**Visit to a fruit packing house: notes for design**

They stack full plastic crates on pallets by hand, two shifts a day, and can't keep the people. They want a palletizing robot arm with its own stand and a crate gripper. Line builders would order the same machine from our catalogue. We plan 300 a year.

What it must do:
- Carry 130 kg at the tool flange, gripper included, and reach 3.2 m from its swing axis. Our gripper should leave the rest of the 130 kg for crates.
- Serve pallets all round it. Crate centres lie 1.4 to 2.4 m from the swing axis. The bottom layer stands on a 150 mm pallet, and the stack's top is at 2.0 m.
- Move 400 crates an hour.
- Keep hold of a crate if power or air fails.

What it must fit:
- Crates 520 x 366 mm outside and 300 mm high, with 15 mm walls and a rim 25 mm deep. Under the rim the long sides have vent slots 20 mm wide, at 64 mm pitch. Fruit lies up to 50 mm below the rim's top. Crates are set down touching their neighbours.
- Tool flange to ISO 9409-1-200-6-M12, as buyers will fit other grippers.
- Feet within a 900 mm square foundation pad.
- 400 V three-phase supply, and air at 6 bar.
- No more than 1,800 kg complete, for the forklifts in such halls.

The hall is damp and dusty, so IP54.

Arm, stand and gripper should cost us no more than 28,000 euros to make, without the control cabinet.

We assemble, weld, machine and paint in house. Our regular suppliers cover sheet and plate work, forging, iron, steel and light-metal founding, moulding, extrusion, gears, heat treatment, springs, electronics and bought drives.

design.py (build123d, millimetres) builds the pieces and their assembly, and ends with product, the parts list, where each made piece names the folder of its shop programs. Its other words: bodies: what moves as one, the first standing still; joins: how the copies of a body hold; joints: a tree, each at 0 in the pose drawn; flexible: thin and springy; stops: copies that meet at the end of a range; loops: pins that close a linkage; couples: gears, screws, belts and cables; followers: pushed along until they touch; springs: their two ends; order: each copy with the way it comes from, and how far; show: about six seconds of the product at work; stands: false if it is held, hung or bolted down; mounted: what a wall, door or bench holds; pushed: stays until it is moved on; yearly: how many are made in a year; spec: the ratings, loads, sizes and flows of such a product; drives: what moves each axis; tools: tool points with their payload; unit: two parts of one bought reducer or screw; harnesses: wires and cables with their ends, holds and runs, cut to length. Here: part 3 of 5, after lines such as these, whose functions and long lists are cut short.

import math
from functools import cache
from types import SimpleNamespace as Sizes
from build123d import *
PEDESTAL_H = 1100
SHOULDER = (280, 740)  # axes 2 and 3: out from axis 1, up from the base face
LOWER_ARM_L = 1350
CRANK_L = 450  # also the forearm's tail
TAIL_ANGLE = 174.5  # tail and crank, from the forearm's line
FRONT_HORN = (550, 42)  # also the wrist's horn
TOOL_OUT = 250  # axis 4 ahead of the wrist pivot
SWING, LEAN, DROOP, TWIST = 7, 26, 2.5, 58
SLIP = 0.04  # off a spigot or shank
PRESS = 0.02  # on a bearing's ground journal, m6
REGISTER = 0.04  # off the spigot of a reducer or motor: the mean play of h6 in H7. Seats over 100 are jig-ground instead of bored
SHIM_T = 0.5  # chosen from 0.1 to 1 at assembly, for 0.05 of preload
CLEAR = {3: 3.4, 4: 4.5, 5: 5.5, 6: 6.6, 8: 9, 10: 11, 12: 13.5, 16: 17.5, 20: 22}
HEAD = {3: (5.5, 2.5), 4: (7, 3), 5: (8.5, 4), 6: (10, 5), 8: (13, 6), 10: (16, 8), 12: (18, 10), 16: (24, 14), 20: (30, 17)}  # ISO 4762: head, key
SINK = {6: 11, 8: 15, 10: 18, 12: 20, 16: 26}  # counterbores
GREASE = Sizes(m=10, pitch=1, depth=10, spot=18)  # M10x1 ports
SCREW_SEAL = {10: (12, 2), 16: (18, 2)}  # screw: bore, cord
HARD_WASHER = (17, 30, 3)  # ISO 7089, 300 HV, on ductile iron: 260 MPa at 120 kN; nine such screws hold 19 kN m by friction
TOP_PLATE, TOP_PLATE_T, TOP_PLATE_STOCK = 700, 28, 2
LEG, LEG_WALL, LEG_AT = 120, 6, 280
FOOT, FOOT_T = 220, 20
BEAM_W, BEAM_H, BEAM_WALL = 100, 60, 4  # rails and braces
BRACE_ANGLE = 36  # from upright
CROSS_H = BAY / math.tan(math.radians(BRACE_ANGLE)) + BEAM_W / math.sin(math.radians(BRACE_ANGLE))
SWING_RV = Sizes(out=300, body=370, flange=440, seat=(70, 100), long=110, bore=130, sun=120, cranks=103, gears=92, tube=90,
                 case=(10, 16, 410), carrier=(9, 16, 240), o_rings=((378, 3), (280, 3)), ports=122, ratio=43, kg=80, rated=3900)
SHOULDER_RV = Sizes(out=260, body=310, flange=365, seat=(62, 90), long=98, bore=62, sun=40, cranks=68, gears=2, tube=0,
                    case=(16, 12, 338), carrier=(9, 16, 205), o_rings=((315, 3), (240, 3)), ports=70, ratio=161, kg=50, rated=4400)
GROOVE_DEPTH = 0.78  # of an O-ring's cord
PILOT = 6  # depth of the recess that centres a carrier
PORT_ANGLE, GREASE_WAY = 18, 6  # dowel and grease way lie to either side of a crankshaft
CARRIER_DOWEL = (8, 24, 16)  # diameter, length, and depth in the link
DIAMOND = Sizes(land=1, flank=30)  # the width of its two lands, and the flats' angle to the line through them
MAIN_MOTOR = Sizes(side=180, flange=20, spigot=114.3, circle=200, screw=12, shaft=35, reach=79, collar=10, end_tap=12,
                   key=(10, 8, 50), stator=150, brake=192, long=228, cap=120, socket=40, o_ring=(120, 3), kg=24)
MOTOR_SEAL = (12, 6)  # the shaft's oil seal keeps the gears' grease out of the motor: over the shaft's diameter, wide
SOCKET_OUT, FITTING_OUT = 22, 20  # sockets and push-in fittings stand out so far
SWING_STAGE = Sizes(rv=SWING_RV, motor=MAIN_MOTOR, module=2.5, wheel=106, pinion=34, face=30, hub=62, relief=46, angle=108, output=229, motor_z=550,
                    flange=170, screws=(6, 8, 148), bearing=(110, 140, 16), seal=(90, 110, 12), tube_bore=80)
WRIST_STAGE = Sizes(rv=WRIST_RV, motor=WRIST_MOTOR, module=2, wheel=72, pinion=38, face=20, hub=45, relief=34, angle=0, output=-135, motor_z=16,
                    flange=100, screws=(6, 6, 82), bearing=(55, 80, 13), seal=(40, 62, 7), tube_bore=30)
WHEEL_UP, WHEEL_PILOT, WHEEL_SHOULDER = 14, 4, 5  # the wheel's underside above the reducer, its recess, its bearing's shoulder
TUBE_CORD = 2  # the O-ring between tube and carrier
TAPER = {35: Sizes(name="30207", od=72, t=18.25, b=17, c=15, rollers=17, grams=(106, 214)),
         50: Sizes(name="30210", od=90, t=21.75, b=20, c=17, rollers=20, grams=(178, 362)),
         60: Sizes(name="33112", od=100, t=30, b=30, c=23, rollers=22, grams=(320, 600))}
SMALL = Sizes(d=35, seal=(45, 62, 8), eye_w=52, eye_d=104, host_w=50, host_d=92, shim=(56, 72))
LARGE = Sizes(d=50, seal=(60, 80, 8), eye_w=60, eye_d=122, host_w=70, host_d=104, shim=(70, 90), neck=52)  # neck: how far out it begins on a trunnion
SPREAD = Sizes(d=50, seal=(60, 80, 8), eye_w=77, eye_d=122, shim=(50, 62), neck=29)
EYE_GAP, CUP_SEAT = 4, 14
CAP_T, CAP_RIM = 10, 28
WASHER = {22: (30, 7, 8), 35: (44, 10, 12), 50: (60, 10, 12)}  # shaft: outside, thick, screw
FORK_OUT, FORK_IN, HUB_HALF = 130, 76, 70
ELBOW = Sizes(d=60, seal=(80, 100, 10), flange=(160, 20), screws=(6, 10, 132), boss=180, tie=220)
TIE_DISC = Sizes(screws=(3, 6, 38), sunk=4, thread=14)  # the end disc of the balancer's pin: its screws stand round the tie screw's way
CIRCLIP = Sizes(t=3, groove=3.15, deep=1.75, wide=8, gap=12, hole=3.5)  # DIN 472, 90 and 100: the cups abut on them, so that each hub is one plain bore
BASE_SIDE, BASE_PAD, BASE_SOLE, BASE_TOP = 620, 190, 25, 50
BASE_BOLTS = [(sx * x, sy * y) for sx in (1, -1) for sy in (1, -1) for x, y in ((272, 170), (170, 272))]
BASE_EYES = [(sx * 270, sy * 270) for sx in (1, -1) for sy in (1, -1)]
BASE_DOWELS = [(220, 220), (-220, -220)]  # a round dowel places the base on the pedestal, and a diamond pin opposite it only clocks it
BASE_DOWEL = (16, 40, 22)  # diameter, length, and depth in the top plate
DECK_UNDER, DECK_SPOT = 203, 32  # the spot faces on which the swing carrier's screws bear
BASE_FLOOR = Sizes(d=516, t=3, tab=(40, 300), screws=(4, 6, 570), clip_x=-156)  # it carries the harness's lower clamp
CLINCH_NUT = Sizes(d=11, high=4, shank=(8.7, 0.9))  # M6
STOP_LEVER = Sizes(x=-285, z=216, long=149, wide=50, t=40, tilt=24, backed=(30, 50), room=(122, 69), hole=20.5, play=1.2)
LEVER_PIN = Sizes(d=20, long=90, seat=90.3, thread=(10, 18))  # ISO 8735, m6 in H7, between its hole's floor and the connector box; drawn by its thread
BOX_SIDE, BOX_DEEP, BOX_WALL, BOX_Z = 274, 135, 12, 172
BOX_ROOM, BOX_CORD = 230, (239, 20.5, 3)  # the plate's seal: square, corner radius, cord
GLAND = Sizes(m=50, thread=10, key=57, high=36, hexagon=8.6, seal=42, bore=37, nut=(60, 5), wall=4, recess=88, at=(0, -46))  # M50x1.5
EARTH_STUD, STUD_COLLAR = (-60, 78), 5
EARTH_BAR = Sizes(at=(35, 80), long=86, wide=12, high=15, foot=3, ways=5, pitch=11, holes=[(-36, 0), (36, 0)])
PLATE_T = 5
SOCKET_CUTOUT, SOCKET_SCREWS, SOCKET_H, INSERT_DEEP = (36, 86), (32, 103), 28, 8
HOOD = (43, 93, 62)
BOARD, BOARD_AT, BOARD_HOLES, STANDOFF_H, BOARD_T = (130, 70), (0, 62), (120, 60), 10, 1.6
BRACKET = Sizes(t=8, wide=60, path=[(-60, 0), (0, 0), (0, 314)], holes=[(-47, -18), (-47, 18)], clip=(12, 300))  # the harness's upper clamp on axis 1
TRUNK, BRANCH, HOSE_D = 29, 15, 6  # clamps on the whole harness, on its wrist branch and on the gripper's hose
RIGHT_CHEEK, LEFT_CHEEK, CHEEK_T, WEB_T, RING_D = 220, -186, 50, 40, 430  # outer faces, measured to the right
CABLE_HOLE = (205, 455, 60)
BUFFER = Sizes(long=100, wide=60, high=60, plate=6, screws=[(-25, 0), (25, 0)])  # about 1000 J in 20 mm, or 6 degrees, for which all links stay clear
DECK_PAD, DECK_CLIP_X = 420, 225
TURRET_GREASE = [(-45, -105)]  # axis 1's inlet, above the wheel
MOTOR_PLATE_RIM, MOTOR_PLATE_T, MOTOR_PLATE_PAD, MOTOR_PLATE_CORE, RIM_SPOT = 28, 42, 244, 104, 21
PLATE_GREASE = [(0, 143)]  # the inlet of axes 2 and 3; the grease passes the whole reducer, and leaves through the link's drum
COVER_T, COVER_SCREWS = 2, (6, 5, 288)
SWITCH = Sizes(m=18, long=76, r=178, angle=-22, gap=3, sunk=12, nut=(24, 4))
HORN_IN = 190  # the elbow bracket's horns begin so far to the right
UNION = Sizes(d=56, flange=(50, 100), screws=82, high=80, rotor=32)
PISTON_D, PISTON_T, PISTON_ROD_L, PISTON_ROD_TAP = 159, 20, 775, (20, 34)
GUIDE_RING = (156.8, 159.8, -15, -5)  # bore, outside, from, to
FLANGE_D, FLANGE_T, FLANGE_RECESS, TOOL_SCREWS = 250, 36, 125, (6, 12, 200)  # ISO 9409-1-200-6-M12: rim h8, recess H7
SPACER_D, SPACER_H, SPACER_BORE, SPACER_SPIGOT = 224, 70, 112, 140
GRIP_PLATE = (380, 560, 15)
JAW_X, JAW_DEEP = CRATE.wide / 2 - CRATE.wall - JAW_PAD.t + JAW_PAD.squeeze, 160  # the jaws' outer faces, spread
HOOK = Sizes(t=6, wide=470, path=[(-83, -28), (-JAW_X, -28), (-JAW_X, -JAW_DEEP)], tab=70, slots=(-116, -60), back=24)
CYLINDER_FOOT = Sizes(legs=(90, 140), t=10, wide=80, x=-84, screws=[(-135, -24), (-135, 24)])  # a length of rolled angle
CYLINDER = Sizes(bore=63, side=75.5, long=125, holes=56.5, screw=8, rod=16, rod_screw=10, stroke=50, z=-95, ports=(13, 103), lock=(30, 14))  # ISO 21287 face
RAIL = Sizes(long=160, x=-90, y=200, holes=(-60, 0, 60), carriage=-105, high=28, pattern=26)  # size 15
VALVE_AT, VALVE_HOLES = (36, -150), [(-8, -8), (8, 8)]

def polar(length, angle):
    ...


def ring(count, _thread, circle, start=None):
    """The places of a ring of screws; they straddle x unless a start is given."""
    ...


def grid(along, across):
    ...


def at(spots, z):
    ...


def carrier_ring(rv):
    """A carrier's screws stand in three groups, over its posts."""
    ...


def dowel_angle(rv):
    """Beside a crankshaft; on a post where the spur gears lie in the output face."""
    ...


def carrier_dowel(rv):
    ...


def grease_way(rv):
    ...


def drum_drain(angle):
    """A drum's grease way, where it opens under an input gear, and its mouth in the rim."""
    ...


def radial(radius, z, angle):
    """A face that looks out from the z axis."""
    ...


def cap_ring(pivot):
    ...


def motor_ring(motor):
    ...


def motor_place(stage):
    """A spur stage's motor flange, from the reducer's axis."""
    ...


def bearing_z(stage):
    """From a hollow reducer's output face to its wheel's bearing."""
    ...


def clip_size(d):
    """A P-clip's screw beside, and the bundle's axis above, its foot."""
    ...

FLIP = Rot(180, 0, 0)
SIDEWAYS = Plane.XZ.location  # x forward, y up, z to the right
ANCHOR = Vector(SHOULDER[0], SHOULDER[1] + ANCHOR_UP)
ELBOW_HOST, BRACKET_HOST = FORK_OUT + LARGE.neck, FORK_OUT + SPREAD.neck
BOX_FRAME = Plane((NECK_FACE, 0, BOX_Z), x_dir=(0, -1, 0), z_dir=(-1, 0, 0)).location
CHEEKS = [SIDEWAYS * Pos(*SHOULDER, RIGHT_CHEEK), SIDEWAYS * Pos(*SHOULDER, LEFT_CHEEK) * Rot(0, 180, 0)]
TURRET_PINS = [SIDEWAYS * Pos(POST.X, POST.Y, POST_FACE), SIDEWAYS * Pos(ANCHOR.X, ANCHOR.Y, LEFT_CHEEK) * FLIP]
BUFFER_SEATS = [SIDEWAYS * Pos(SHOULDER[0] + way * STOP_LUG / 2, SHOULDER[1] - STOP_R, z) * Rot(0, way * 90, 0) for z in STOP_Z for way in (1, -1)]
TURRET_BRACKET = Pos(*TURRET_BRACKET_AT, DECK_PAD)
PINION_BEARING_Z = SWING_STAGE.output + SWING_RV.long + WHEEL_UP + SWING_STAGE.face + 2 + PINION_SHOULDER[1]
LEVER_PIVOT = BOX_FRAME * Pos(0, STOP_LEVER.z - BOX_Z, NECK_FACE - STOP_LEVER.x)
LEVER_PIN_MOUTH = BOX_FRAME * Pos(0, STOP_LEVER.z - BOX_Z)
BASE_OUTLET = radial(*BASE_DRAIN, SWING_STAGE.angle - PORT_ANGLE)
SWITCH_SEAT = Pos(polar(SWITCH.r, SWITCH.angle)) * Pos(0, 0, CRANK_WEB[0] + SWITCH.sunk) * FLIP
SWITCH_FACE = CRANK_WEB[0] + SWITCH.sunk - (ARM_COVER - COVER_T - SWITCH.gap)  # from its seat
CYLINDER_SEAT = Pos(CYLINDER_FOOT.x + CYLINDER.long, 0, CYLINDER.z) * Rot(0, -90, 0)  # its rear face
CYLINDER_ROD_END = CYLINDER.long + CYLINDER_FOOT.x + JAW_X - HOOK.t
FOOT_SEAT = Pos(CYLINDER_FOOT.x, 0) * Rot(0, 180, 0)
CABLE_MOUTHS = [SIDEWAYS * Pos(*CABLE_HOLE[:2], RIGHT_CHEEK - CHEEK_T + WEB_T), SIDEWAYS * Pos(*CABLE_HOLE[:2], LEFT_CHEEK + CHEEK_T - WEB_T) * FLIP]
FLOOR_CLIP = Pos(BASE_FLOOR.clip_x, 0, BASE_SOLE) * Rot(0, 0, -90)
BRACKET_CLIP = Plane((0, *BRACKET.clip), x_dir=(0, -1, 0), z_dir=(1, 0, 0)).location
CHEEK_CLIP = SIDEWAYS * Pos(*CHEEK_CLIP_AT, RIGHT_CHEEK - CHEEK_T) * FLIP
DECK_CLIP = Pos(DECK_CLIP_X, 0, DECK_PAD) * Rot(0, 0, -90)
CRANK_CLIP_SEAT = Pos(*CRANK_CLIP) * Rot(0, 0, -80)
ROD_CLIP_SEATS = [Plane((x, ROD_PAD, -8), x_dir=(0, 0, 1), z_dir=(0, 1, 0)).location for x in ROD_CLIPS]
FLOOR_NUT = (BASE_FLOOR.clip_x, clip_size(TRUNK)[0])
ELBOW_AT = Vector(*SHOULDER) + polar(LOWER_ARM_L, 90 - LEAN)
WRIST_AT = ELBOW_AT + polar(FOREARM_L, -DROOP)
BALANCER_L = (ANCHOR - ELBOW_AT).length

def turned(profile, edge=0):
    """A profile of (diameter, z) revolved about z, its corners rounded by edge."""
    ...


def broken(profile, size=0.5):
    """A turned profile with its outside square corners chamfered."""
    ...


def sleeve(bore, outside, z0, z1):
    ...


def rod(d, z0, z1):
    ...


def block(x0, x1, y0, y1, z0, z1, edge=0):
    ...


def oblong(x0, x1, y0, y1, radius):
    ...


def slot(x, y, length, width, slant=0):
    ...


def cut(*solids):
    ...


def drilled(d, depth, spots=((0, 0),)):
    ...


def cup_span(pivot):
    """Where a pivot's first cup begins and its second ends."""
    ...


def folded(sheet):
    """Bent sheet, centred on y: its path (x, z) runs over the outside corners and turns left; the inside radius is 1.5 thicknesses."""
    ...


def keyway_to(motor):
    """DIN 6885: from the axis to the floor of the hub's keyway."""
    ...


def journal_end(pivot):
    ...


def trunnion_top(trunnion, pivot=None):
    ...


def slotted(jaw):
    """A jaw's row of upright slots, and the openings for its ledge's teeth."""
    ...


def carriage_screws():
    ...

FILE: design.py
@cache
def make_hook_jaw():
    inner = HOOK.wide / 2 - HOOK.tab - 2
    with BuildPart() as part:
        add(folded(HOOK))
        cut(block(-JAW_X - 1, 0, -inner, inner, -RAIL.high - 2.5 * HOOK.t - 2, 0))  # two tabs are left, one for each carriage
        drilled(CLEAR[4], HOOK.t, at(carriage_screws(), -RAIL.high))
        with Locations(Pos(-JAW_X, 0, CYLINDER.z) * Rot(0, -90, 0)):
            drilled(CLEAR[CYLINDER.rod_screw], HOOK.t)
        slotted(HOOK)
    return part.part


@cache
def make_cylinder_foot():
    foot = CYLINDER_FOOT
    with BuildPart() as part:
        with BuildSketch(Plane.XZ):
            Rectangle(foot.legs[0], foot.t, align=Align.MIN)
            Rectangle(foot.t, foot.legs[1], align=Align.MIN)
        extrude(amount=foot.wide / 2, both=True)
        with Locations(FOOT_SEAT.inverse()):
            drilled(CLEAR[8], foot.t, foot.screws)
        with Locations(FOOT_SEAT.inverse() * CYLINDER_SEAT * Pos(0, 0, CYLINDER.long) * FLIP):
            drilled(CLEAR[CYLINDER.screw], foot.t, grid(CYLINDER.holes, CYLINDER.holes))
            drilled(CYLINDER.rod + 2, foot.t)
    return part.part


# ================================================================ bought: cycloidal reducers
RING_PINS = 40
DISC_ROOM = (0.41, 0.77)  # shares of a reducer's length
MAIN_BEARINGS = (0.24, 0.80)
SEAL_SQUEEZE = 0.3  # on the diameter, at lip and rim


def race_d(rv):
    return (rv.out + rv.body) / 2


def crank_spots(rv):
    return ring(3, 0, 2 * rv.cranks, 0)


def posts(rv, play):
    count, m, circle = rv.carrier
    span = 38 if count == 9 else 26
    with BuildSketch() as sketch:
        for post in (60, 180, 300):
            SlotArc(Edge.make_circle(circle / 2, start_angle=post - span / 2, end_angle=post + span / 2), 2 * m + play)
    return sketch.sketch


def o_ring(bore, cord):
    return Solid.make_torus((bore + cord) / 2, cord / 2)


def o_ring_groove(bore, cord):
    """ISO 3601-2, in a face at z = 0."""
    return turned(sleeve(bore - cord / 3, bore + 7 * cord / 3, -GROOVE_DEPTH * cord, 0))


def reducer_case(rv):
    (low, high), (z0, z1), pins = rv.seat, [share * rv.long for share in DISC_ROOM], rv.out + (rv.body - rv.out) / 3
    with BuildPart() as part:
        add(turned(broken([(race_d(rv), 10), (rv.body - REGISTER, 10), (rv.body - REGISTER, low), (rv.flange, low), (rv.flange, high), (rv.body - REGISTER, high),
                           (rv.body - REGISTER, rv.long), (race_d(rv), rv.long), (race_d(rv), z1), (pins, z1), (pins, z0), (race_d(rv), z0)])))
        add([Pos(spot) * rod(rv.out / 30, z0 + 1, z1 - 1) for spot in ring(RING_PINS, 0, pins)])
        drilled(CLEAR[rv.case[1]], high - low, at(ring(*rv.case), high))
        cut(Pos(0, 0, high) * o_ring_groove(*rv.o_rings[0]))
    return part.part

def reducer_carrier(rv):
    (z0, z1), m = [share * rv.long for share in DISC_ROOM], rv.carrier[1]
    gland, wide = rv.tube + 2 * GROOVE_DEPTH * TUBE_CORD, 1.4 * TUBE_CORD
    lip = [(rv.bore, 10), (rv.tube + 0.1, 10), (rv.tube + 0.1, wide), (gland, wide), (gland, 0)] if rv.tube else [(rv.bore, 0)]
    with BuildPart() as part:
        add(turned(broken([*lip, (rv.out - REGISTER, 0), (rv.out - REGISTER, z0), (rv.bore, z0)])))
        extrude(Pos(0, 0, z0) * posts(rv, 0), amount=z1 - z0, dir=(0, 0, 1))
        add(turned(sleeve(rv.bore, rv.out - REGISTER, z1, rv.long)))
        cut(FLIP * o_ring_groove(*rv.o_rings[1]))
        drilled(rv.out / 10, rv.long, at(crank_spots(rv), rv.long))
        drilled(2 * rv.cranks - rv.sun + 2, 19, at(crank_spots(rv), rv.gears + (18 if rv.tube else 16)))
        drilled(CARRIER_DOWEL[0], 12, at(carrier_dowel(rv), 12))
        drilled(GREASE_WAY, z0, at(grease_way(rv), z0))
        if rv.tube:
            drilled(m, 26, at(carrier_ring(rv), 26))
        else:
            with Locations(*at(carrier_ring(rv), rv.long)):
                CounterBoreHole(CLEAR[m] / 2, SINK[m] / 2, m + 1, rv.long)
    return part.part


def reducer_disc(rv):
    lobes, thick = RING_PINS - 1, rv.long * (DISC_ROOM[1] - DISC_ROOM[0]) / 2 - 1
    mean, rise, step = rv.out / 2, rv.out / 100, 90 / lobes
    with BuildPart() as part:
        with BuildSketch():
            with BuildLine():
                for k in range(2 * lobes):
                    ThreePointArc(polar(mean, 2 * k * step), polar(mean + rise * (-1) ** k, (2 * k + 1) * step), polar(mean, (2 * k + 2) * step))
            make_face()
            Circle(rv.bore / 2 + 2, mode=Mode.SUBTRACT)
            add(posts(rv, 4), mode=Mode.SUBTRACT)
            with Locations(*crank_spots(rv)):
                Circle(rv.out / 20, mode=Mode.SUBTRACT)
        extrude(amount=thick)
    return part.part


def reducer_crankshaft(rv):
    return rod(rv.out / 10, 1, rv.long - 1) + rod(2 * rv.cranks - rv.sun - 1, rv.gears, rv.gears + 10)


def reducer_seal(rv):
    return lip_seal(rv.out - SEAL_SQUEEZE, race_d(rv) + SEAL_SQUEEZE, 6)


def reducer_bearing(rv):
    return turned(broken(sleeve(rv.out + 0.06, race_d(rv), 0, 0.16 * rv.long)))


def centre_sleeve(stage):
    """A hollow reducer's input gear; the wheel is screwed to its flange."""
    rv = stage.rv
    top, journal_d = rv.long + WHEEL_UP + WHEEL_PILOT, rv.bore - 0.1
    with BuildPart() as part:
        add(turned(broken([(rv.tube + 4, 10.1), (journal_d, 10.1), (journal_d, 26), (rv.sun, 26), (rv.sun, rv.long + 2), (stage.flange - SLIP, rv.long + 2),
                           (stage.flange - SLIP, top), (rv.tube + 4, top)])))
        drilled(stage.screws[1], 14, at(ring(*stage.screws), top))
    return part.part


INPUT_END = -(SHOULDER_RV.seat[1] + MOTOR_PLATE_T - SHOULDER_RV.gears)  # from the motor's flange
INPUT_SCREW = INPUT_END + 20


@cache
def make_input_gear():
    motor = MAIN_MOTOR
    floor = -motor.reach - 0.5
    with BuildPart() as part:
        add(turned(broken([(SINK[12], INPUT_END), (SHOULDER_RV.sun, INPUT_END), (SHOULDER_RV.sun, floor - 12), (56, floor - 12), (56, -motor.collar),
                           (motor.shaft, -motor.collar), (motor.shaft, floor), (CLEAR[12], floor), (CLEAR[12], INPUT_SCREW), (SINK[12], INPUT_SCREW)])))
        cut(block(0, keyway_to(motor), -motor.key[0] / 2, motor.key[0] / 2, floor, 0))
    return part.part


# ================================================================ bought
def motor_barrel(motor, z0, z1, less=0):
    half = motor.side / 2 - 4 - less
    with BuildPart() as part:
        with BuildSketch(Plane.XY.offset(z0)) as sketch:
            Rectangle(2 * half, 2 * half)
            chamfer(sketch.vertices(), 0.6 * half)
            fillet(sketch.vertices(), 8)
        extrude(amount=z1 - z0)
    return part.part


def power_socket(motor):
    return Vector(0, 4 - motor.side / 2 - SOCKET_OUT, motor.stator - 30)


def encoder_socket(motor):
    return Vector(0, -motor.cap / 2 - SOCKET_OUT, (motor.brake + motor.long) / 2)


def fitting(mouth, way):
    return Plane(mouth, z_dir=way).location * turned([(0, -FITTING_OUT), (12, -FITTING_OUT), (12, 0), (HOSE_D, 0), (HOSE_D, -14), (0, -14)])


def socket(mouth, d, way=(0, -1, 0)):
    return Plane(mouth, z_dir=way).location * turned([(0, -SOCKET_OUT - 2), (d, -SOCKET_OUT - 2), (d, 0), (d - 3, 0), (d - 3, -10), (d - 6, -10), (d - 6, -1), (0, -1)])


def rotor_d(motor):
    return motor.shaft + 8


def motor_housing(motor):
    with BuildPart() as part:
        extrude(oblong(-motor.side / 2, motor.side / 2, -motor.side / 2, motor.side / 2, 14), amount=motor.flange, dir=(0, 0, 1))
        add([motor_barrel(motor, motor.flange, motor.stator), turned(broken(sleeve(0, motor.spigot - REGISTER, -4, 1)))])
        with Locations(*[Rot(0, 0, angle) for angle in (0, 90, 180)]):  # cooling grooves
            cut(*[block(motor.side / 2 - 7, motor.side, y - 2, y + 2, motor.flange + 10, motor.stator - 10) for y in (-16, 0, 16)])
        drilled(CLEAR[motor.screw], motor.flange, at(motor_ring(motor), motor.flange))
        cut(rod(rotor_d(motor) + 0.2, -4, 4), rod(2 * motor.shaft, 4, 24), rod(0.8 * motor.side, 24, motor.stator), FLIP * o_ring_groove(*motor.o_ring))
        cut(rod(rotor_d(motor) + MOTOR_SEAL[0], -4, MOTOR_SEAL[1] - 4))
        add(socket(power_socket(motor), motor.socket))
    return part.part


def motor_seal(motor):
    over, wide = MOTOR_SEAL
    return Pos(0, 0, wide - 4) * FLIP * lip_seal(rotor_d(motor), rotor_d(motor) + over, wide)


def motor_winding(motor):
    bore, outside, z0, z1 = 0.45 * motor.side + 2, 0.8 * motor.side, 26, motor.stator - 4
    return turned([(bore, z0 + 14), (bore + 8, z0), (outside - 14, z0), (outside, z0 + 14), (outside, z1 - 14), (outside - 14, z1), (bore + 8, z1), (bore, z1 - 14)])


def motor_bearing(motor):
    return turned(broken(sleeve(rotor_d(motor) + 0.06, 2 * motor.shaft, 0, 16)))


def motor_brake(motor):
    with BuildPart() as part:
        add(motor_barrel(motor, motor.stator, motor.brake, 1))
        cut(rod(2 * motor.shaft, motor.stator, motor.stator + 16), rod(rotor_d(motor) + 1, motor.stator, motor.brake))
        cut(rod(0.66 * motor.side, motor.stator + 20, motor.stator + 28))
    return part.part


def motor_encoder(motor):
    d, z0, z1 = motor.cap, motor.brake, motor.long
    return turned([(d - 10, z0), (d, z0), (d, z1 - 5), (d - 10, z1), (d - 26, z1), (d - 30, z1 - 2), (0, z1 - 2), (0, z0 + 14), (d - 10, z0 + 14)]) + socket(encoder_socket(motor), 14)


def key_place(motor):
    return Pos(keyway_to(motor) - 0.3 - motor.key[1], 0, -(motor.reach + motor.collar) / 2) * Rot(0, 90, 0)


def parallel_key(motor, tight=0):
    wide, high, long = motor.key
    return Solid.extrude(slot(0, 0, long, wide - 0.02 - tight), (0, 0, high))


def motor_rotor(motor):
    """Shaft, magnets, brake disc and code disc."""
    steps = [(motor.shaft - 0.02, -motor.collar), (rotor_d(motor), 40), (0.45 * motor.side, motor.stator - 18), (rotor_d(motor), motor.stator + 20.2),
             (0.62 * motor.side, motor.stator + 27.8), (12, motor.brake + 8), (0.5 * motor.cap, motor.brake + 10)]
    starts = [-motor.reach] + [z for _, z in steps]
    with BuildPart() as part:
        add(turned([(0, starts[0]), *[point for (d, z1), z0 in zip(steps, starts) for point in ((d, z0), (d, z1))], (0, starts[-1])]))
        cut(key_place(motor) * parallel_key(motor, 0.03), rod(motor.end_tap, -motor.reach, 24 - motor.reach))
    return part.part


# ================================================================ bought: bearings, seals and screws
ROLLER_LEAN = 15


def roller(d):
    """A taper bearing's rollers: diameter, and their middle's radius and height."""
    bearing = TAPER[d]
    return 0.23 * (bearing.od - d), (bearing.od + d) / 4, bearing.t - 0.53 * bearing.b


def raceway(d, z, side):
    size, r, mid = roller(d)
    return 2 * (r + (side * size / 2 + 0.05) / math.cos(math.radians(ROLLER_LEAN)) + (z - mid) * math.tan(math.radians(ROLLER_LEAN)))


def bearing_cup(d):
    bearing = TAPER[d]
    return turned(broken([(raceway(d, 0, 1), 0), (bearing.od, 0), (bearing.od, bearing.c), (raceway(d, bearing.c, 1), bearing.c)], 1))


def bearing_cone(d):
    bearing, (size, r, mid) = TAPER[d], roller(d)
    front, rib = bearing.t - bearing.b, bearing.t - 0.17 * bearing.b
    with BuildPart() as part:
        add(turned(broken([(d, front), (raceway(d, front + 2, -0.9), front), (raceway(d, front + 2, -0.9), front + 2), (raceway(d, rib, -0.9), rib),
                           (raceway(d, rib, -0.3), rib), (raceway(d, rib, -0.3), bearing.t), (d, bearing.t)], 0.6)))
        with PolarLocations(r, bearing.rollers):
            add(Pos(0, 0, mid) * Rot(0, ROLLER_LEAN, 0) * rod(size, -0.3 * bearing.b, 0.3 * bearing.b))
    return part.part


def ball_ring(size, inner):
    """One ring of a deep groove ball bearing; the inner one carries the balls."""
    bore, outside, wide = size
    mean, ball = (bore + outside) / 2, 0.28 * (outside - bore)
    with BuildPart() as part:
        add(turned(broken(sleeve(*((bore, mean - 0.6 * ball) if inner else (mean + 0.6 * ball, outside)), 0, wide), 0.6)))
        with Locations((0, 0, wide / 2)):
            if inner:
                with PolarLocations(mean / 2, 18, 10):
                    Sphere(ball / 2)
            else:
                Torus(mean / 2, ball / 2 + 0.06, mode=Mode.SUBTRACT)
    return part.part


def lip_seal(shaft, outside, wide):
    """Its open side faces +z."""
    room = outside - shaft
    shares = [(0.3, 0), (0.93, 0), (1, 0.1), (1, 0.9), (0.93, 1), (0.75, 1), (0.72, 0.28), (0.4, 0.28), (0.4, 0.95), (0.23, 0.95), (0, 0.72), (0.25, 0.28)]
    return turned([(shaft + a * room, b * wide) for a, b in shares])


def shim(bore, outside):
    return turned(sleeve(bore + 0.2, outside - 0.3, 0, SHIM_T))


def hexagon(across, z0, z1):
    corners = [polar(across / math.sqrt(3), 60 * k) + Vector(0, 0, z0) for k in range(6)]
    return Solid.extrude(Face(Wire.make_polygon(corners)), (0, 0, z1 - z0))


def cap_screw(m, long):
    head, key = HEAD[m]
    return turned([(0, -long), (m - 1, -long), (m, 0.5 - long), (m, 0), (head, 0), (head, 0.9 * m), (head - 0.2 * m, m), (0, m)]) - hexagon(key, 0.45 * m, m)


def countersunk_screw(m, long):
    return turned([(0, -long), (m - 1, -long), (m, 0.5 - long), (m, -0.62 * m), (2.24 * m, 0), (0, 0)]) - hexagon({8: 5, 12: 8}[m], -0.4 * m, 0)


def dowel(d, long):
    return turned(broken(sleeve(0, d, 0, long), d / 10))


def diamond_pin(d, long, deep):
    """Its shank is p6; its head bears on two lands, along y, and is relieved along x."""
    shank, head, lead, slope = d + PRESS, d - SLIP, d / 10, math.tan(math.radians(DIAMOND.flank))
    tip = (math.sqrt(head ** 2 - DIAMOND.land ** 2) + DIAMOND.land / slope) / 2
    with BuildPart() as part:
        add(turned([(0, 0), (shank - 2 * lead, 0), (shank, lead), (shank, deep), (head, deep), (head, long - lead), (head - 2 * lead, long), (0, long)]))
        with BuildSketch(Plane.XY.offset(deep)):
            Circle(d)
            Polygon((tip * slope, 0), (0, tip), (-tip * slope, 0), (0, -tip), mode=Mode.SUBTRACT)
        extrude(amount=long - deep, mode=Mode.SUBTRACT)
    return part.part


def make_eye_bolt():
    with BuildPart() as part:
        add([rod(24, -36, 0), turned([(0, 0), (50, 0), (50, 7), (28, 18), (0, 18)])])
        with Locations((0, 0, 48)):
            Torus(35, 10, rotation=(90, 0, 0))
    return part.part


def make_pull_dowel():
    m, depth = LEVER_PIN.thread
    return dowel(LEVER_PIN.d, LEVER_PIN.long) - rod(m, LEVER_PIN.long - depth, LEVER_PIN.long)


def make_clinch_nut():
    shank, deep = CLINCH_NUT.shank
    return turned([(6, -deep), (shank, -deep), (shank, 0), (CLINCH_NUT.d, 0), (CLINCH_NUT.d, CLINCH_NUT.high), (6, CLINCH_NUT.high)])


def block_buffer(high):
    with BuildPart() as part:
        extrude(oblong(-BUFFER.long / 2, BUFFER.long / 2, -BUFFER.wide / 2, BUFFER.wide / 2, 6), amount=high, dir=(0, 0, 1))
        fillet(part.edges().group_by(Axis.Z)[-1], 4)
        with Locations(*at(BUFFER.screws, high)):
            CounterBoreHole(CLEAR[10] / 2, SINK[10] / 2, high - BUFFER.plate)
    return part.part


def circlip(trunnion):
    outside = TAPER[trunnion.d].od + 2 * CIRCLIP.deep
    with BuildPart() as part:
        add(turned(sleeve(outside - 2 * CIRCLIP.wide, outside, -CIRCLIP.t, 0)))
        cut(block(0, outside, -CIRCLIP.gap / 2, CIRCLIP.gap / 2, -CIRCLIP.t, 0))
        drilled(CIRCLIP.hole, CIRCLIP.t, [polar(outside / 2 - 5, way * 12) for way in (1, -1)])  # for the pliers
    return part.part


def make_guide_ring():
    """A band, wrapped round the piston in its groove."""
    return turned(sleeve(*GUIDE_RING)) - block(0, PISTON_D, -2, 2, -PISTON_T, 0)


def make_angle_switch():
    """From its seat; the socket is at its outer end."""
    end = SWITCH_FACE + SWITCH.long
    return turned([(0, SWITCH_FACE), (SWITCH.m, SWITCH_FACE), (SWITCH.m, end), (12, end), (12, end + 10), (0, end + 10)])


def make_switch_nut():
    key, thick = SWITCH.nut
    return hexagon(key, 0, thick) - rod(SWITCH.m, 0, thick)


def make_grease_nipple():
    return turned([(2, -5.5), (10, -5.5), (10, 3), (5, 5), (5, 6), (6.5, 8), (4, 10.5), (2, 10.5)]) + (hexagon(11, 0, 3) - rod(2, 0, 3))


def make_drain_plug():
    return turned([(0, -8), (10, -8), (10, 0), (14, 0), (14, 3), (0, 3)]) - hexagon(5, -2, 3)


def make_taper_plug():
    return rod(GREASE.m, -8, 0) - hexagon(5, -4, 0)


def p_clip(d):
    beside, above = clip_size(d)
    with BuildPart() as part:
        add(block(0, beside + 7.5, -7.5, 7.5, 0, 2))
        with Locations(Pos(0, 0, above) * Rot(90, 0, 0)):
            Cylinder(above - 0.2, 17)
            Cylinder(d / 2, 17, mode=Mode.SUBTRACT)
        drilled(CLEAR[6], 2, [(beside, 0, 2)])
    return part.part


# ================================================================ bought: connectors, rotary union and the gripper's units
def make_box_seal():
    side, corner, cord = BOX_CORD
    with BuildPart() as part:
        with BuildSketch(Plane.XZ), Locations((side / 2, 0)):
            Circle(cord / 2)
        sweep(path=oblong(-side / 2, side / 2, -side / 2, side / 2, corner).outer_wire())
    return part.part


def make_gland_body():
    """With its dome nut."""
    with BuildPart() as part:
        add(turned([(0, -GLAND.thread), (GLAND.m, -GLAND.thread), (GLAND.m, 12), (GLAND.key - 1, 12), (GLAND.key - 1, 28), (GLAND.seal + 2, GLAND.high), (0, GLAND.high)]))
        add([hexagon(GLAND.key, 0, GLAND.hexagon), hexagon(GLAND.key, GLAND.hexagon + 1, 23)])
        cut(rod(GLAND.bore, -GLAND.thread, GLAND.high), rod(GLAND.seal, GLAND.hexagon, GLAND.high - 3))
    return part.part


def make_gland_seal():
    return turned(sleeve(TRUNK, GLAND.seal, GLAND.hexagon, GLAND.high - 3))


def make_gland_nut():
    key, thick = GLAND.nut
    return hexagon(key, -GLAND.wall - thick, -GLAND.wall) - rod(GLAND.m, -GLAND.wall - thick, 0)


def make_grommet():
    d = CABLE_HOLE[2]
    return turned([(d - 6, -WEB_T - 3), (d + 1.6, -WEB_T - 3), (d + 1.6, -WEB_T), (d, -WEB_T), (d, 0), (d + 10, 0), (d + 8, 3), (d - 2, 3), (d - 6, 1)])


def make_bulkhead_socket():
    wide, long, _ = HOOD
    with BuildPart() as part:
        add([block(-wide / 2, wide / 2, -long / 2 - 10, long / 2 + 10, 0, 4), block(-wide / 2, wide / 2, -long / 2, long / 2, 4, SOCKET_H)])
        cut(make_contact_insert())
        drilled(CLEAR[4], 4, at(grid(*SOCKET_SCREWS), 4))
    return part.part


def make_contact_insert():
    x, y = [size / 2 - 1 for size in SOCKET_CUTOUT]
    return block(-x, x, -y, y, -PLATE_T - INSERT_DEEP, SOCKET_H)


HOOD_GLAND = Vector(0, -HOOD[1] / 2 - 26, SOCKET_H + 32)


def make_plug_hood():
    wide, long, high = HOOD
    with BuildPart() as part:
        add(block(-wide / 2, wide / 2, -long / 2, long / 2, SOCKET_H, SOCKET_H + high))
        fillet(part.edges().group_by(Axis.Z)[-1], 8)
        add(Pos(HOOD_GLAND) * Rot(90, 0, 0) * (rod(38, -28, 0) + hexagon(40, -18, -4)))
    return part.part


def make_air_bulkhead():
    return turned([(6, -22), (16, -22), (16, 18), (6, 18)]) + (hexagon(22, 0, 6) - rod(6, 0, 6))


def make_bulkhead_nut():
    return hexagon(19, -2.8, 0) - rod(16, -3, 0)


def make_earth_stud():
    return rod(6, -10, STUD_COLLAR + 10) + hexagon(10, 0, STUD_COLLAR) + hexagon(10, STUD_COLLAR + 1.5, STUD_COLLAR + 6.5)


EARTH_BAR_WAY = Vector(0, -EARTH_BAR.wide / 2, EARTH_BAR.foot + 5)  # the mouth of its middle terminal


def make_earth_bar():
    """With a clamp screw over each terminal."""
    bar = EARTH_BAR
    with BuildPart() as part:
        add(block(-bar.long / 2, bar.long / 2, -bar.wide / 2, bar.wide / 2, bar.foot, bar.high))
        with Locations(*bar.holes):
            add(rod(bar.wide - 0.5, 0, bar.foot))
        with GridLocations(bar.pitch, 0, bar.ways, 1):
            add(rod(7, bar.high, bar.high + 3) - block(-0.5, 0.5, -4, 4, bar.high + 1.5, bar.high + 3))
            cut(Pos(EARTH_BAR_WAY) * SIDEWAYS * rod(5.5, -bar.wide, 0))
        drilled(CLEAR[6], bar.high, at(bar.holes, bar.high))
    return part.part


def make_standoff():
    return hexagon(5.5, 0, STANDOFF_H) + rod(3, -5, 0) - rod(3, 3, STANDOFF_H)


UNION_SIDE = polar(1, 125)
UNION_PORTS = [UNION_SIDE * (UNION.d / 2 + FITTING_OUT - 2) + (0, 0, z) for z in (36, 64)]  # air, signals
UNION_FOOT = -36  # the rotor's lower end, in the wrist tube


def make_union_stator():
    wide, long = UNION.flange
    with BuildPart() as part:
        extrude(slot(0, 0, long, wide, 90), amount=8, dir=(0, 0, 1))
        add([rod(UNION.d, 0, UNION.high), rod(WRIST_STAGE.seal[1] - 0.1, -5, 0), rod(WRIST_STAGE.seal[1] + 6, 0, 6)])
        add([fitting(UNION_PORTS[0], UNION_SIDE), socket(UNION_PORTS[1], 14, UNION_SIDE)])
        cut(rod(UNION.rotor + 0.1, -5, UNION.high - 6))
        drilled(CLEAR[6], 8, [(0, way * UNION.screws / 2, 8) for way in (1, -1)])
    return part.part


def make_union_rotor():
    return turned(broken(sleeve(0, UNION.rotor, UNION_FOOT, UNION.high - 7)))


def rail_bar(long, play):
    half = [(7.5 + play, -play), (7.5 + play, 6.7), (5.5 + play, 8.7), (5.5 + play, 10.2), (7.5 + play, 12), (7.5 + play, 15 + play)]
    return Solid.extrude(Face(Wire.make_polygon([(-long / 2, way * y, z) for way in (1, -1) for y, z in half[::way]])), (long, 0, 0))


def make_guide_rail():
    with BuildPart() as part:
        add(rail_bar(RAIL.long, 0))
        with Locations(*[(x, 0, 15) for x in RAIL.holes]):
            CounterBoreHole(CLEAR[4] / 2, 3.75, 5.3)
    return part.part


def make_guide_carriage():
    with BuildPart() as part:
        add([block(-20, 20, -17, 17, 4.3, RAIL.high), block(-30.5, 30.5, -16.5, 16.5, 4.3, RAIL.high - 1)])
        cut(rail_bar(70, 0.1))
        drilled(4, 5, at(grid(RAIL.pattern, RAIL.pattern), RAIL.high))
    return part.part


PISTON_IN = 18  # the rear cover's thickness; the front cover holds the lock
PISTON_OUT = PISTON_IN + CYLINDER.stroke
CYLINDER_SWITCH = Vector(0, CYLINDER.side / 2 - 1, PISTON_OUT - 8)


def make_cylinder_body():
    half, long, (lock_d, lock_out) = CYLINDER.side / 2, CYLINDER.long, CYLINDER.lock
    with BuildPart() as part:
        extrude(oblong(-half, half, -half, half, 5), amount=long, dir=(0, 0, 1))
        cut(rod(CYLINDER.bore, PISTON_IN, PISTON_OUT + 14), rod(CYLINDER.rod + 0.2, PISTON_IN, long))
        drilled(CYLINDER.screw, 18, at(grid(CYLINDER.holes, CYLINDER.holes), long))
        add([fitting((0, -half - FITTING_OUT, z), (0, -1, 0)) for z in CYLINDER.ports])
        add(Pos(CYLINDER_SWITCH) * block(-3, 3, -3, 3, 0, 25))
        add(radial(half, long - lock_d / 2 - 3, 0) * turned(broken(sleeve(0, lock_d, -1, lock_out), 1)))  # the lock's cap
    return part.part


def make_cylinder_rod():
    end, piston, m = CYLINDER_ROD_END, CYLINDER.bore - 0.2, CYLINDER.rod_screw
    return turned([(0, PISTON_OUT), (piston, PISTON_OUT), (piston, PISTON_OUT + 14), (CYLINDER.rod, PISTON_OUT + 14), (CYLINDER.rod, end),
                   (m, end), (m, end - 18), (0, end - 18)])


VALVE_PORTS = [Vector(x * (13.5 + FITTING_OUT), y, -9) for x, y in ((1, 0), (-1, 9.5), (-1, -9.5))]  # P, A, B
VALVE_SOCKET = Vector(0, 55, -20)  # on the coil


def make_valve():
    with BuildPart() as part:
        add([block(-13.5, 13.5, -35, 42, -18, 0), block(-12, 12, 40, 70, VALVE_SOCKET.Z, -1, 2)])
        add([fitting(port, (port.X, 0, 0)) for port in VALVE_PORTS])
        drilled(CLEAR[3], 18, VALVE_HOLES)
    return part.part


# ================================================================ where the links stand
BASE = Pos(0, 0, PEDESTAL_H)
TURRET = BASE * Rot(0, 0, SWING)
SIDE = TURRET * SIDEWAYS
UPRIGHT, ONWARD = Rot(0, 0, 90 - LEAN), Rot(0, 0, -DROOP)
ARM = SIDE * Pos(*SHOULDER) * UPRIGHT
CRANK = SIDE * Pos(*SHOULDER) * Rot(0, 0, TAIL_ANGLE - DROOP)
FOREARM = SIDE * Pos(ELBOW_AT) * ONWARD
HORNS = SIDE * Pos(ELBOW_AT)
HAND = TURRET * Pos(WRIST_AT.X, 0, WRIST_AT.Y)
TOOL_AXIS = HAND * Pos(TOOL_OUT, 0)
TOOL = TOOL_AXIS * Pos(0, 0, WRIST_STAGE.output + PILOT - FLANGE_T) * Rot(0, 0, TWIST)
GRIPPER = TOOL * Pos(0, 0, -SPACER_H - GRIP_PLATE[2])
AIR_CYLINDER = GRIPPER * CYLINDER_SEAT
VALVE = GRIPPER * Pos(*VALVE_AT)
BOX = BASE * BOX_FRAME
PLATE = BOX * Pos(0, 0, BOX_DEEP)
BAR = BOX * Pos(*EARTH_BAR.at, BOX_WALL - 1)
# The roots of the overhung pins.
CRANK_PIN = SIDE * Pos(*SHOULDER, LARGE.host_w / 2) * Pos(polar(CRANK_L, TAIL_ANGLE - DROOP)) * UPRIGHT
TAIL_PIN = CRANK_PIN * Pos(LOWER_ARM_L, 0)
POST_PIN = TURRET * TURRET_PINS[0] * UPRIGHT
REAR_PIN = POST_PIN * Pos(LOWER_ARM_L, 0) * Rot(0, 0, 180)
FRONT_PIN = HORNS * Pos(polar(*FRONT_HORN)) * Pos(0, 0, HORN_IN) * ONWARD * FLIP
WRIST_PIN = HAND * SIDEWAYS * Pos(polar(*FRONT_HORN)) * Pos(0, 0, FORK_OUT) * ONWARD * Rot(0, 0, 180)
HORNS_PIN = HORNS * Pos(0, 0, BRACKET_HOST)
HEAD_PIN = HORNS * Pos(0, 0, -ELBOW_HOST) * Rot(0, 0, math.degrees(math.atan2((ANCHOR - ELBOW_AT).Y, (ANCHOR - ELBOW_AT).X))) * FLIP
ANCHOR_PIN = HEAD_PIN * Pos(BALANCER_L, 0, -LEFT_CHEEK - ELBOW_HOST) * Rot(0, 0, 180)
BALANCER = HEAD_PIN * Pos(0, 0, EYE_GAP + LARGE.eye_w / 2) * Rot(0, 90, 0)  # z runs toward the anchor
MOTORS = {"swing": TURRET * Pos(motor_place(SWING_STAGE)) * Rot(0, 0, -90),
          **{name: TURRET * cheek * Pos(0, 0, SHOULDER_RV.seat[1] - SHOULDER_RV.seat[0] + MOTOR_PLATE_T) for name, cheek in zip(("lower arm", "forearm"), CHEEKS)},
          "tool": TOOL_AXIS * Pos(motor_place(WRIST_STAGE)) * Rot(0, 0, 180)}
ROTARY_UNION = TOOL_AXIS * Pos(0, 0, WRIST_STAGE.motor_z)
UP, DOWN = (0, 0, 1), (0, 0, -1)

# ================================================================ assembly: every copy's place, body and step
PLACES, BODIES, JOINS, GROUPS = {}, {"frame": []}, [], []


def point(frame, *local):
    return [round(v, 3) for v in (frame * Pos(*local)).position]


def way(frame, local=UP):
    return [round(v, 6) for v in (frame * Pos(*local)).position - frame.position]


def fit(piece, body, *places):
    """Places copies of a piece on a body, and gives their names."""
    names = [f"{piece}-{len(PLACES.get(piece, [])) + k + 1}" for k in range(len(places))]
    PLACES.setdefault(piece, []).extend(places)
    BODIES.setdefault(body, []).extend(names)
    return names


def join(names, others, how):
    JOINS.extend([name, other, how] for name in names for other in others)
    return names


def put(names, frame=None, local=UP, travel=150):
    return {"put": names, "from": way(frame, local), "travel": travel} if frame else {"put": names}


def group(name, steps):
    GROUPS.append({"group": name, "steps": steps})
    return ["@" + name]


def screws(size, body, frame, spots=((0, 0),), z=0, kind="Screw"):
    return put(fit(f"{kind} {size}", body, *[frame * Pos(x, y, z) for x, y in spots]), frame, travel=int(size.split("x")[1]) + 2)


def clipped(body, seat, piece="Branch clip", d=BRANCH):
    return [put(fit(piece, body, seat), seat, travel=5), screws("M6x10", body, seat, [(clip_size(d)[0], 0)], 2)]


def bracketed(body, seat):
    return [put(fit("Harness bracket", body, seat), seat, travel=20), screws("M6x16", body, seat, BRACKET.holes, BRACKET.t),
            *clipped(body, seat * BRACKET_CLIP, "Trunk clip", TRUNK)]


def ported(piece, body, seat):
    return put(fit(piece, body, seat), seat, travel=12)


def screw_seals(body, output, rv):
    """The O-rings round a hollow reducer's carrier screws are greased into their counterbores."""
    bore, cord = SCREW_SEAL[rv.carrier[1]]
    return put(fit(f"O-ring {bore}x{cord}", body, *[output * Pos(x, y, -GROOVE_DEPTH * cord / 2) for x, y in carrier_ring(rv)]), output, travel=20)


def dowelled(link, output, rv):
    """The diamond pin that clocks a link on its reducer's carrier; it is pressed in with its lands across the radius."""
    d, long, deep = CARRIER_DOWEL
    place = output * Rot(0, 0, dowel_angle(rv)) * Pos(rv.ports, 0, -deep)
    return put(join(fit(f"Dowel {d}x{long}", body_of(link), place), link, "press"), output, travel=30)


def body_of(names):
    return next(body for body, copies in BODIES.items() if names[0] in copies)


def taper_bearing(d, place, housing, shaft):
    name = TAPER[d].name
    return join(fit(f"Cup {name}", body_of(housing), place), housing, "press") + join(fit(f"Cone {name}", body_of(shaft), place), shaft, "press")


def seal(size, place, housing):
    return join(fit(f"Lip seal {size[0]}", body_of(housing), place), housing, "press")


def shimmed(pivot, body, seat):
    return put(fit(f"Shim {pivot.shim[0]}", body, seat), seat, travel=60)


def ringed(size, body, face):
    """An O-ring is greased into the groove of that face."""
    return put(fit("O-ring {}x{}".format(*size), body, face * Pos(0, 0, -GROOVE_DEPTH * size[1] / 2)), face, travel=250)


def size_name(pivot):
    return "Small" if pivot is SMALL else "Large"


def end_disc(piece, shaft, body, seat, travel=50):
    _, thick, m = WASHER[shaft]
    return [put(fit(piece, body, seat), seat, travel=travel), screws(f"M{m}x{30 if m == 12 else 20}", body, seat, z=thick, kind="Countersunk screw")]


def pinned(pivot, root, body, link):
    """A pin, pressed into its link and secured by a disc and a screw."""
    names = join(fit(f"{size_name(pivot)} pin", body, root), link, "press")
    return names, [put(names, root, travel=115), *end_disc(f"{size_name(pivot)} end disc", pivot.d, body, root * Pos(0, 0, -pivot.host_w) * FLIP)]


def tie_disc(trunnion):
    """The end disc of the balancer's pin, which closes the tie screw's way."""
    body, seat = body_of(trunnion), PLACES["Elbow trunnion"][0] * Pos(0, 0, trunnion_top(ELBOW, LARGE) + 0.5)
    return [put(fit("Trunnion end disc", body, seat), seat, travel=50), screws("M6x16", body, seat, ring(*TIE_DISC.screws), WASHER[LARGE.d][1] - TIE_DISC.sunk)]


def bearings_in(pivot, root, eye, shaft, disc=()):
    """Seal, two taper roller bearings face to face, the disc that holds their cones, and the shim and cap that preload their cups."""
    bearing, size, lid = TAPER[pivot.d], size_name(pivot), root * Pos(0, 0, EYE_GAP + pivot.eye_w)
    return [put(seal(pivot.seal, root * Pos(0, 0, EYE_GAP + 0.5), eye), root, travel=70),
            put(taper_bearing(pivot.d, root * Pos(0, 0, CUP_SEAT), eye, shaft), root, travel=60),
            put(taper_bearing(pivot.d, root * Pos(0, 0, CUP_SEAT + 2 * bearing.t) * FLIP, eye, shaft), root, travel=40),
            *(disc or end_disc(f"{size} end disc", pivot.d, body_of(shaft), root * Pos(0, 0, CUP_SEAT + bearing.t + bearing.b))),
            shimmed(pivot, body_of(eye), root * Pos(0, 0, CUP_SEAT + 2 * bearing.t)),
            put(fit(f"{size} cap", body_of(eye), lid), root, travel=20), screws("M6x20", body_of(eye), lid, cap_ring(pivot), CAP_T)]


def spread_bearings(root, eye, shaft):
    """Seal, and two taper roller bearings back to back: the cap clamps the cups on their spacer, the disc the cones on theirs, whose shim sets the preload."""
    bearing, (first, last), lid = TAPER[SPREAD.d], cup_span(SPREAD), root * Pos(0, 0, EYE_GAP + SPREAD.eye_w)
    back = root * Pos(0, 0, first + bearing.c)
    cone = back * Pos(0, 0, bearing.b - bearing.t)
    return [put(seal(SPREAD.seal, root * Pos(0, 0, EYE_GAP + 0.5), eye), root, travel=90), put(taper_bearing(SPREAD.d, back * FLIP, eye, shaft), root, travel=80),
            shimmed(SPREAD, body_of(shaft), cone), put(fit("Cone spacer", body_of(shaft), cone * Pos(0, 0, SHIM_T)), root, travel=60),
            put(fit("Cup spacer", body_of(eye), back), root, travel=60), put(taper_bearing(SPREAD.d, root * Pos(0, 0, last - bearing.c), eye, shaft), root, travel=40),
            *end_disc("Large end disc", SPREAD.d, body_of(shaft), root * Pos(0, 0, journal_end(SPREAD) + 0.5)),
            put(fit("Bracket cap", body_of(eye), lid), root, travel=20), screws("M6x20", body_of(eye), lid, cap_ring(SPREAD), CAP_T)]


def eye_on(pivot, root):
    return root * Pos(0, 0, EYE_GAP + pivot.eye_w / 2)

def pedestal():
    """Welded all round, upside down on its top plate. The diamond pin is pressed in with its lands across the line to the round dowel."""
    corners, under = grid(2 * LEG_AT, 2 * LEG_AT), PEDESTAL_H - TOP_PLATE_T
    top = fit("Top plate", "frame", BASE)
    legs = join(fit("Leg", "frame", *[Pos(x, y, FOOT_T) * Rot(0, -90, 0) for x, y in corners]), top, "weld")
    steps = [put(top), put(legs, BASE, DOWN)]
    for angle, (left, right) in zip((0, 90, 180, 270), ((0, 2), (2, 3), (3, 1), (1, 0))):
        side, pair = Rot(0, 0, angle) * Pos(0, -LEG_AT, under - BEAM_H - CROSS_H / 2), [legs[left], legs[right]]
        rails = join(fit("Rail", "frame", *[side * Pos(0, 0, up * (CROSS_H + BEAM_H) / 2) for up in (1, -1)]), pair, "weld")
        cross = side * SIDEWAYS * Pos(0, 0, (BEAM_W - BEAM_H) / 2)  # flush with the rails
        brace = join(fit("Long brace", "frame", cross * Rot(0, 0, 90 - BRACE_ANGLE)), pair, "weld")
        halves = [join(fit("Half brace", "frame", cross * FLIP * Rot(0, 0, turn + 90 - BRACE_ANGLE)), [leg, *brace], "weld")[0] for turn, leg in zip((180, 0), pair)]
        steps += [put(names, side, (0, -1, 0)) for names in (brace, halves, rails)]
    feet = [join(fit("Foot plate", "frame", Pos(*corner)), [leg], "weld")[0] for corner, leg in zip(corners, legs)]
    seats = [BASE * Pos(x, y, -BASE_DOWEL[2]) * Rot(0, 0, math.degrees(math.atan2(y, x))) for x, y in BASE_DOWELS]
    dowels = join(fit("Dowel 16x40", "frame", seats[0]) + fit("Diamond pin 16x40", "frame", seats[1]), top, "press")
    return [*steps, put(feet, BASE, DOWN), put(dowels, BASE, travel=30)]


def reducer(size, rv, case_body, case, carrier_body, carrier, centre_gear=()):
    z0, z1 = [share * rv.long for share in DISC_ROOM]
    unit = [*fit(f"{size} reducer case", case_body, case), *fit(f"{size} reducer seal", case_body, case * Pos(0, 0, 10.5)),
            *fit(f"{size} main bearing", case_body, *[case * Pos(0, 0, share * rv.long) for share in MAIN_BEARINGS]),
            *fit(f"{size} reducer carrier", carrier_body, carrier), *fit(f"{size} cycloid disc", carrier_body, *[carrier * Pos(0, 0, z) for z in (z0 + 1, (z0 + z1) / 2 + 0.5)]),
            *fit(f"{size} crankshaft", carrier_body, *[carrier * Pos(*spot) for spot in crank_spots(rv)])]
    return [put(unit + list(centre_gear)), ringed(rv.o_rings[0], case_body, case * Pos(0, 0, rv.seat[1])), ringed(rv.o_rings[1], carrier_body, carrier * FLIP)]


def servo(axis, body, motor, shaft, on_shaft):
    """A motor, with its key and what sits on its shaft, and its four screws."""
    size, frame = "Main" if motor is MAIN_MOTOR else "Wrist", MOTORS[axis]
    rotor = fit(f"{size} motor rotor", f"{axis} rotor", shaft)
    fixed = [name for part in ("housing", "seal", "stator", "brake", "encoder") for name in fit(f"{size} motor {part}", body, frame)]
    fixed += fit(f"{size} motor bearing", body, frame * Pos(0, 0, 4), frame * Pos(0, 0, motor.stator))
    key = join(fit(f"{size} motor key", f"{axis} rotor", shaft * key_place(motor)), rotor, "press")
    unit = group(f"{axis} motor", [put(fixed + rotor), ringed(motor.o_ring, body, frame * FLIP), put(key, shaft, (1, 0, 0), 20), *on_shaft])
    return [put(unit, frame, travel=220), screws("M12x35" if motor is MAIN_MOTOR else "M8x30", body, frame, motor_ring(motor), motor.flange)]


def hollow_drive(size, axis, stage, frame, housing, output_body, output):
    """A hollow reducer with its wheel, the wheel's bearing and its cable tube goes into the housing from below."""
    rv, body, turning = stage.rv, body_of(housing), f"{axis} wheel"
    case = frame * Pos(0, 0, stage.output) * Rot(0, 0, stage.angle)
    wheel_seat, bearing_seat = case * Pos(0, 0, rv.long + WHEEL_UP), case * Pos(0, 0, bearing_z(stage))
    gear = fit(f"{size} wheel", turning, wheel_seat)
    rings = fit(f"{size} wheel outer ring", body, bearing_seat) + join(fit(f"{size} wheel inner ring", turning, bearing_seat), gear, "press")
    unit = group(f"{axis} gearing", [*reducer(size, rv, body, case, output_body, output, fit(f"{size} centre gear", turning, case)), put(gear, case),
                                     screws("M8x25" if stage is SWING_STAGE else "M6x20", turning, wheel_seat, ring(*stage.screws), stage.face - stage.screws[1] - 2),
                                     put(rings, case, travel=30)])
    return [put(seal(stage.seal, bearing_seat * Pos(0, 0, stage.bearing[2] + stage.seal[2] + 2.5) * FLIP, housing), frame, DOWN),
            put(unit, frame, DOWN), screws("M16x55" if stage is SWING_STAGE else "M10x40", body, case * Pos(0, 0, rv.seat[0]) * FLIP, ring(*rv.case)),
            put(fit(f"O-ring {rv.tube}x{TUBE_CORD}", output_body, output * Pos(0, 0, 0.7 * TUBE_CORD)), frame, DOWN),
            put(fit(f"{size} tube", output_body, output), frame, DOWN, 220)]


def geared_motor(size, axis, stage, frame, body):
    shaft = frame * Pos(motor_place(stage)) * Rot(0, 0, stage.angle + 180 + 180 / stage.pinion)
    disc = "Small end disc" if stage is SWING_STAGE else "Pinion end disc"
    gear = fit(f"{size} pinion", f"{axis} rotor", shaft)
    if stage is SWING_STAGE:
        seat = shaft * Pos(0, 0, PINION_BEARING_Z - stage.motor_z)
        rings = fit("Pinion outer ring", body, seat) + join(fit("Pinion inner ring", f"{axis} rotor", seat), gear, "press")
        gear = group("swing pinion", [put(gear), put(rings, shaft, travel=170)])
    return servo(axis, body, stage.motor, shaft, [put(gear, shaft, DOWN), *end_disc(disc, stage.motor.shaft, f"{axis} rotor", shaft * Pos(0, 0, -stage.motor.reach - 0.5) * FLIP, 130)])


def base_unit(output):
    """The base with its dowel, its grease outlet and the stop lever, whose pin the connector box shuts in."""
    base, pivot = fit("Base", "frame", BASE), BASE * LEVER_PIVOT
    lever = fit("Stop lever", "stop lever", pivot * Rot(0, 0, 90 - STOP_LEVER.tilt) * Pos(0, 0, -STOP_LEVER.t / 2))
    pin = join(fit("Pull dowel 20x90", "frame", BASE * LEVER_PIN_MOUTH * Pos(0, 0, -LEVER_PIN.seat)), base, "press")
    return group("base", [put(join(base, ["Swing tube-1"], "glue")), dowelled(base, output, SWING_RV), ported("Drain plug", "frame", BASE * BASE_OUTLET),
                          screw_seals("frame", output, SWING_RV), put(lever, BASE), put(pin, pivot)])


def base_floor(sole):
    floor = fit("Base floor", "frame", sole)
    nut = join(fit("Clinch nut M6", "frame", sole * Pos(*FLOOR_NUT, BASE_FLOOR.t)), floor, "press")
    return group("base floor", [put(floor), put(nut, sole, travel=5), *clipped("frame", BASE * FLOOR_CLIP, "Trunk clip", TRUNK)])


def buffered(piece, body, frame, seats):
    return [step for seat in seats for step in (put(fit(piece, body, frame * seat), frame * seat, travel=30),
                                                screws("M10x25", body, frame * seat, BUFFER.screws, BUFFER.plate) | {"travel": 95})]


def swing_axis():
    stage, turret = SWING_STAGE, fit("Turret", "turret", TURRET)
    output, sole = BASE * Rot(0, 0, stage.angle) * Pos(0, 0, stage.output), BASE * Pos(0, 0, BASE_SOLE) * FLIP
    under, spots = output * Pos(0, 0, DECK_UNDER - stage.output) * FLIP, carrier_ring(stage.rv)
    steps = [put(turret), *hollow_drive("Swing", "swing", stage, TURRET, turret, "frame", output), put(base_unit(output), BASE, DOWN),
             put(fit("Washer M16", "frame", *[under * Pos(*spot) for spot in spots]), under, travel=20), screws("M16x50", "frame", under, spots, HARD_WASHER[2]),
             put(base_floor(sole), sole), screws("M6x10", "frame", sole, ring(*BASE_FLOOR.screws, 0), BASE_FLOOR.t)]
    bolts = [{"put": fit("Screw M20x75", "frame", *[BASE * Pos(x, y, BASE_TOP) for x, y in BASE_BOLTS if x * end > 0]), "path": [[0, 0, 90], [end * 500, 0, 0]]} for end in (1, -1)]
    return [put(group("swing unit", steps), BASE), *bolts,
            put(fit("Eye bolt", "frame", *[BASE * Pos(x, y, BASE_TOP) * Rot(0, 0, 90) for x, y in BASE_EYES]), BASE, travel=40),
            *buffered("Buffer", "turret", TURRET, BUFFER_SEATS), *clipped("turret", TURRET * CHEEK_CLIP, "Trunk clip", TRUNK),
            *[put(join(fit("Grommet", "turret", TURRET * mouth), turret, "snap"), TURRET * mouth, travel=50) for mouth in CABLE_MOUTHS],
            *bracketed("turret", TURRET * TURRET_BRACKET), *clipped("turret", TURRET * DECK_CLIP), ported("Grease nipple", "turret", TURRET * Pos(*TURRET_GREASE[0], DECK_PAD)),
            *geared_motor("Swing", "swing", stage, TURRET, "turret"), *pinned(SMALL, POST_PIN, "turret", turret)[1]]


def drive_rod():
    """It is pinned to the crank on the bench."""
    frame = eye_on(LARGE, CRANK_PIN)
    link, (shaft, pinning) = fit("Drive rod", "drive rod", frame), pinned(LARGE, CRANK_PIN, "crank", ["Crank-1"])
    switch = [put(fit(piece, "crank", CRANK * SWITCH_SEAT), CRANK * SWITCH_SEAT, travel=100) for piece in ("Angle switch", "Switch nut")]
    return [*clipped("crank", CRANK * CRANK_CLIP_SEAT), *switch, *pinning, put(link, frame), *bearings_in(LARGE, CRANK_PIN, link, shaft),
            *[step for seat in ROD_CLIP_SEATS for step in clipped("drive rod", frame * seat)]]


def shoulder_axis(axis, piece, body, link, output, cover, cheek, drain, carried):
    """The link is hung between the cheeks; reducer, motor plate and motor follow from outside."""
    rv, casting, outlet = SHOULDER_RV, fit(piece, body, link), output * Pos(0, 0, PILOT) * drum_drain(drain)[1]
    unit = group(piece.lower(), [put(casting), dowelled(casting, output, rv), put(fit("Drum cover" if piece == "Crank" else "Vane cover", body, cover), cover),
                                 screws("M5x10", body, cover, ring(*COVER_SCREWS), COVER_T), ported("Taper plug", body, outlet * Pos(0, 0, -0.5)), *carried])
    plate, shaft = cheek * Pos(0, 0, rv.seat[1] - rv.seat[0]), MOTORS[axis]
    gearing = group(f"{axis} gearing", reducer("Shoulder", rv, "turret", cheek * Pos(0, 0, -rv.seat[0]), body, output))
    return [put(unit, ARM, (1, 0, 0), 700), put(gearing, cheek),
            screws("M16x100", body, output, carrier_ring(rv), rv.long - rv.carrier[1] - 1),
            put(fit("Motor plate", "turret", plate), cheek), screws("M12x80", "turret", plate, ring(*rv.case), MOTOR_PLATE_RIM),
            ported("Grease nipple", "turret", plate * Pos(*PLATE_GREASE[0], MOTOR_PLATE_RIM)),
            *servo(axis, "turret", MAIN_MOTOR, shaft, [put(fit("Shoulder input gear", f"{axis} rotor", shaft), shaft, DOWN),
                                                      screws("M12x50", f"{axis} rotor", shaft * Pos(0, 0, INPUT_SCREW) * FLIP)])]
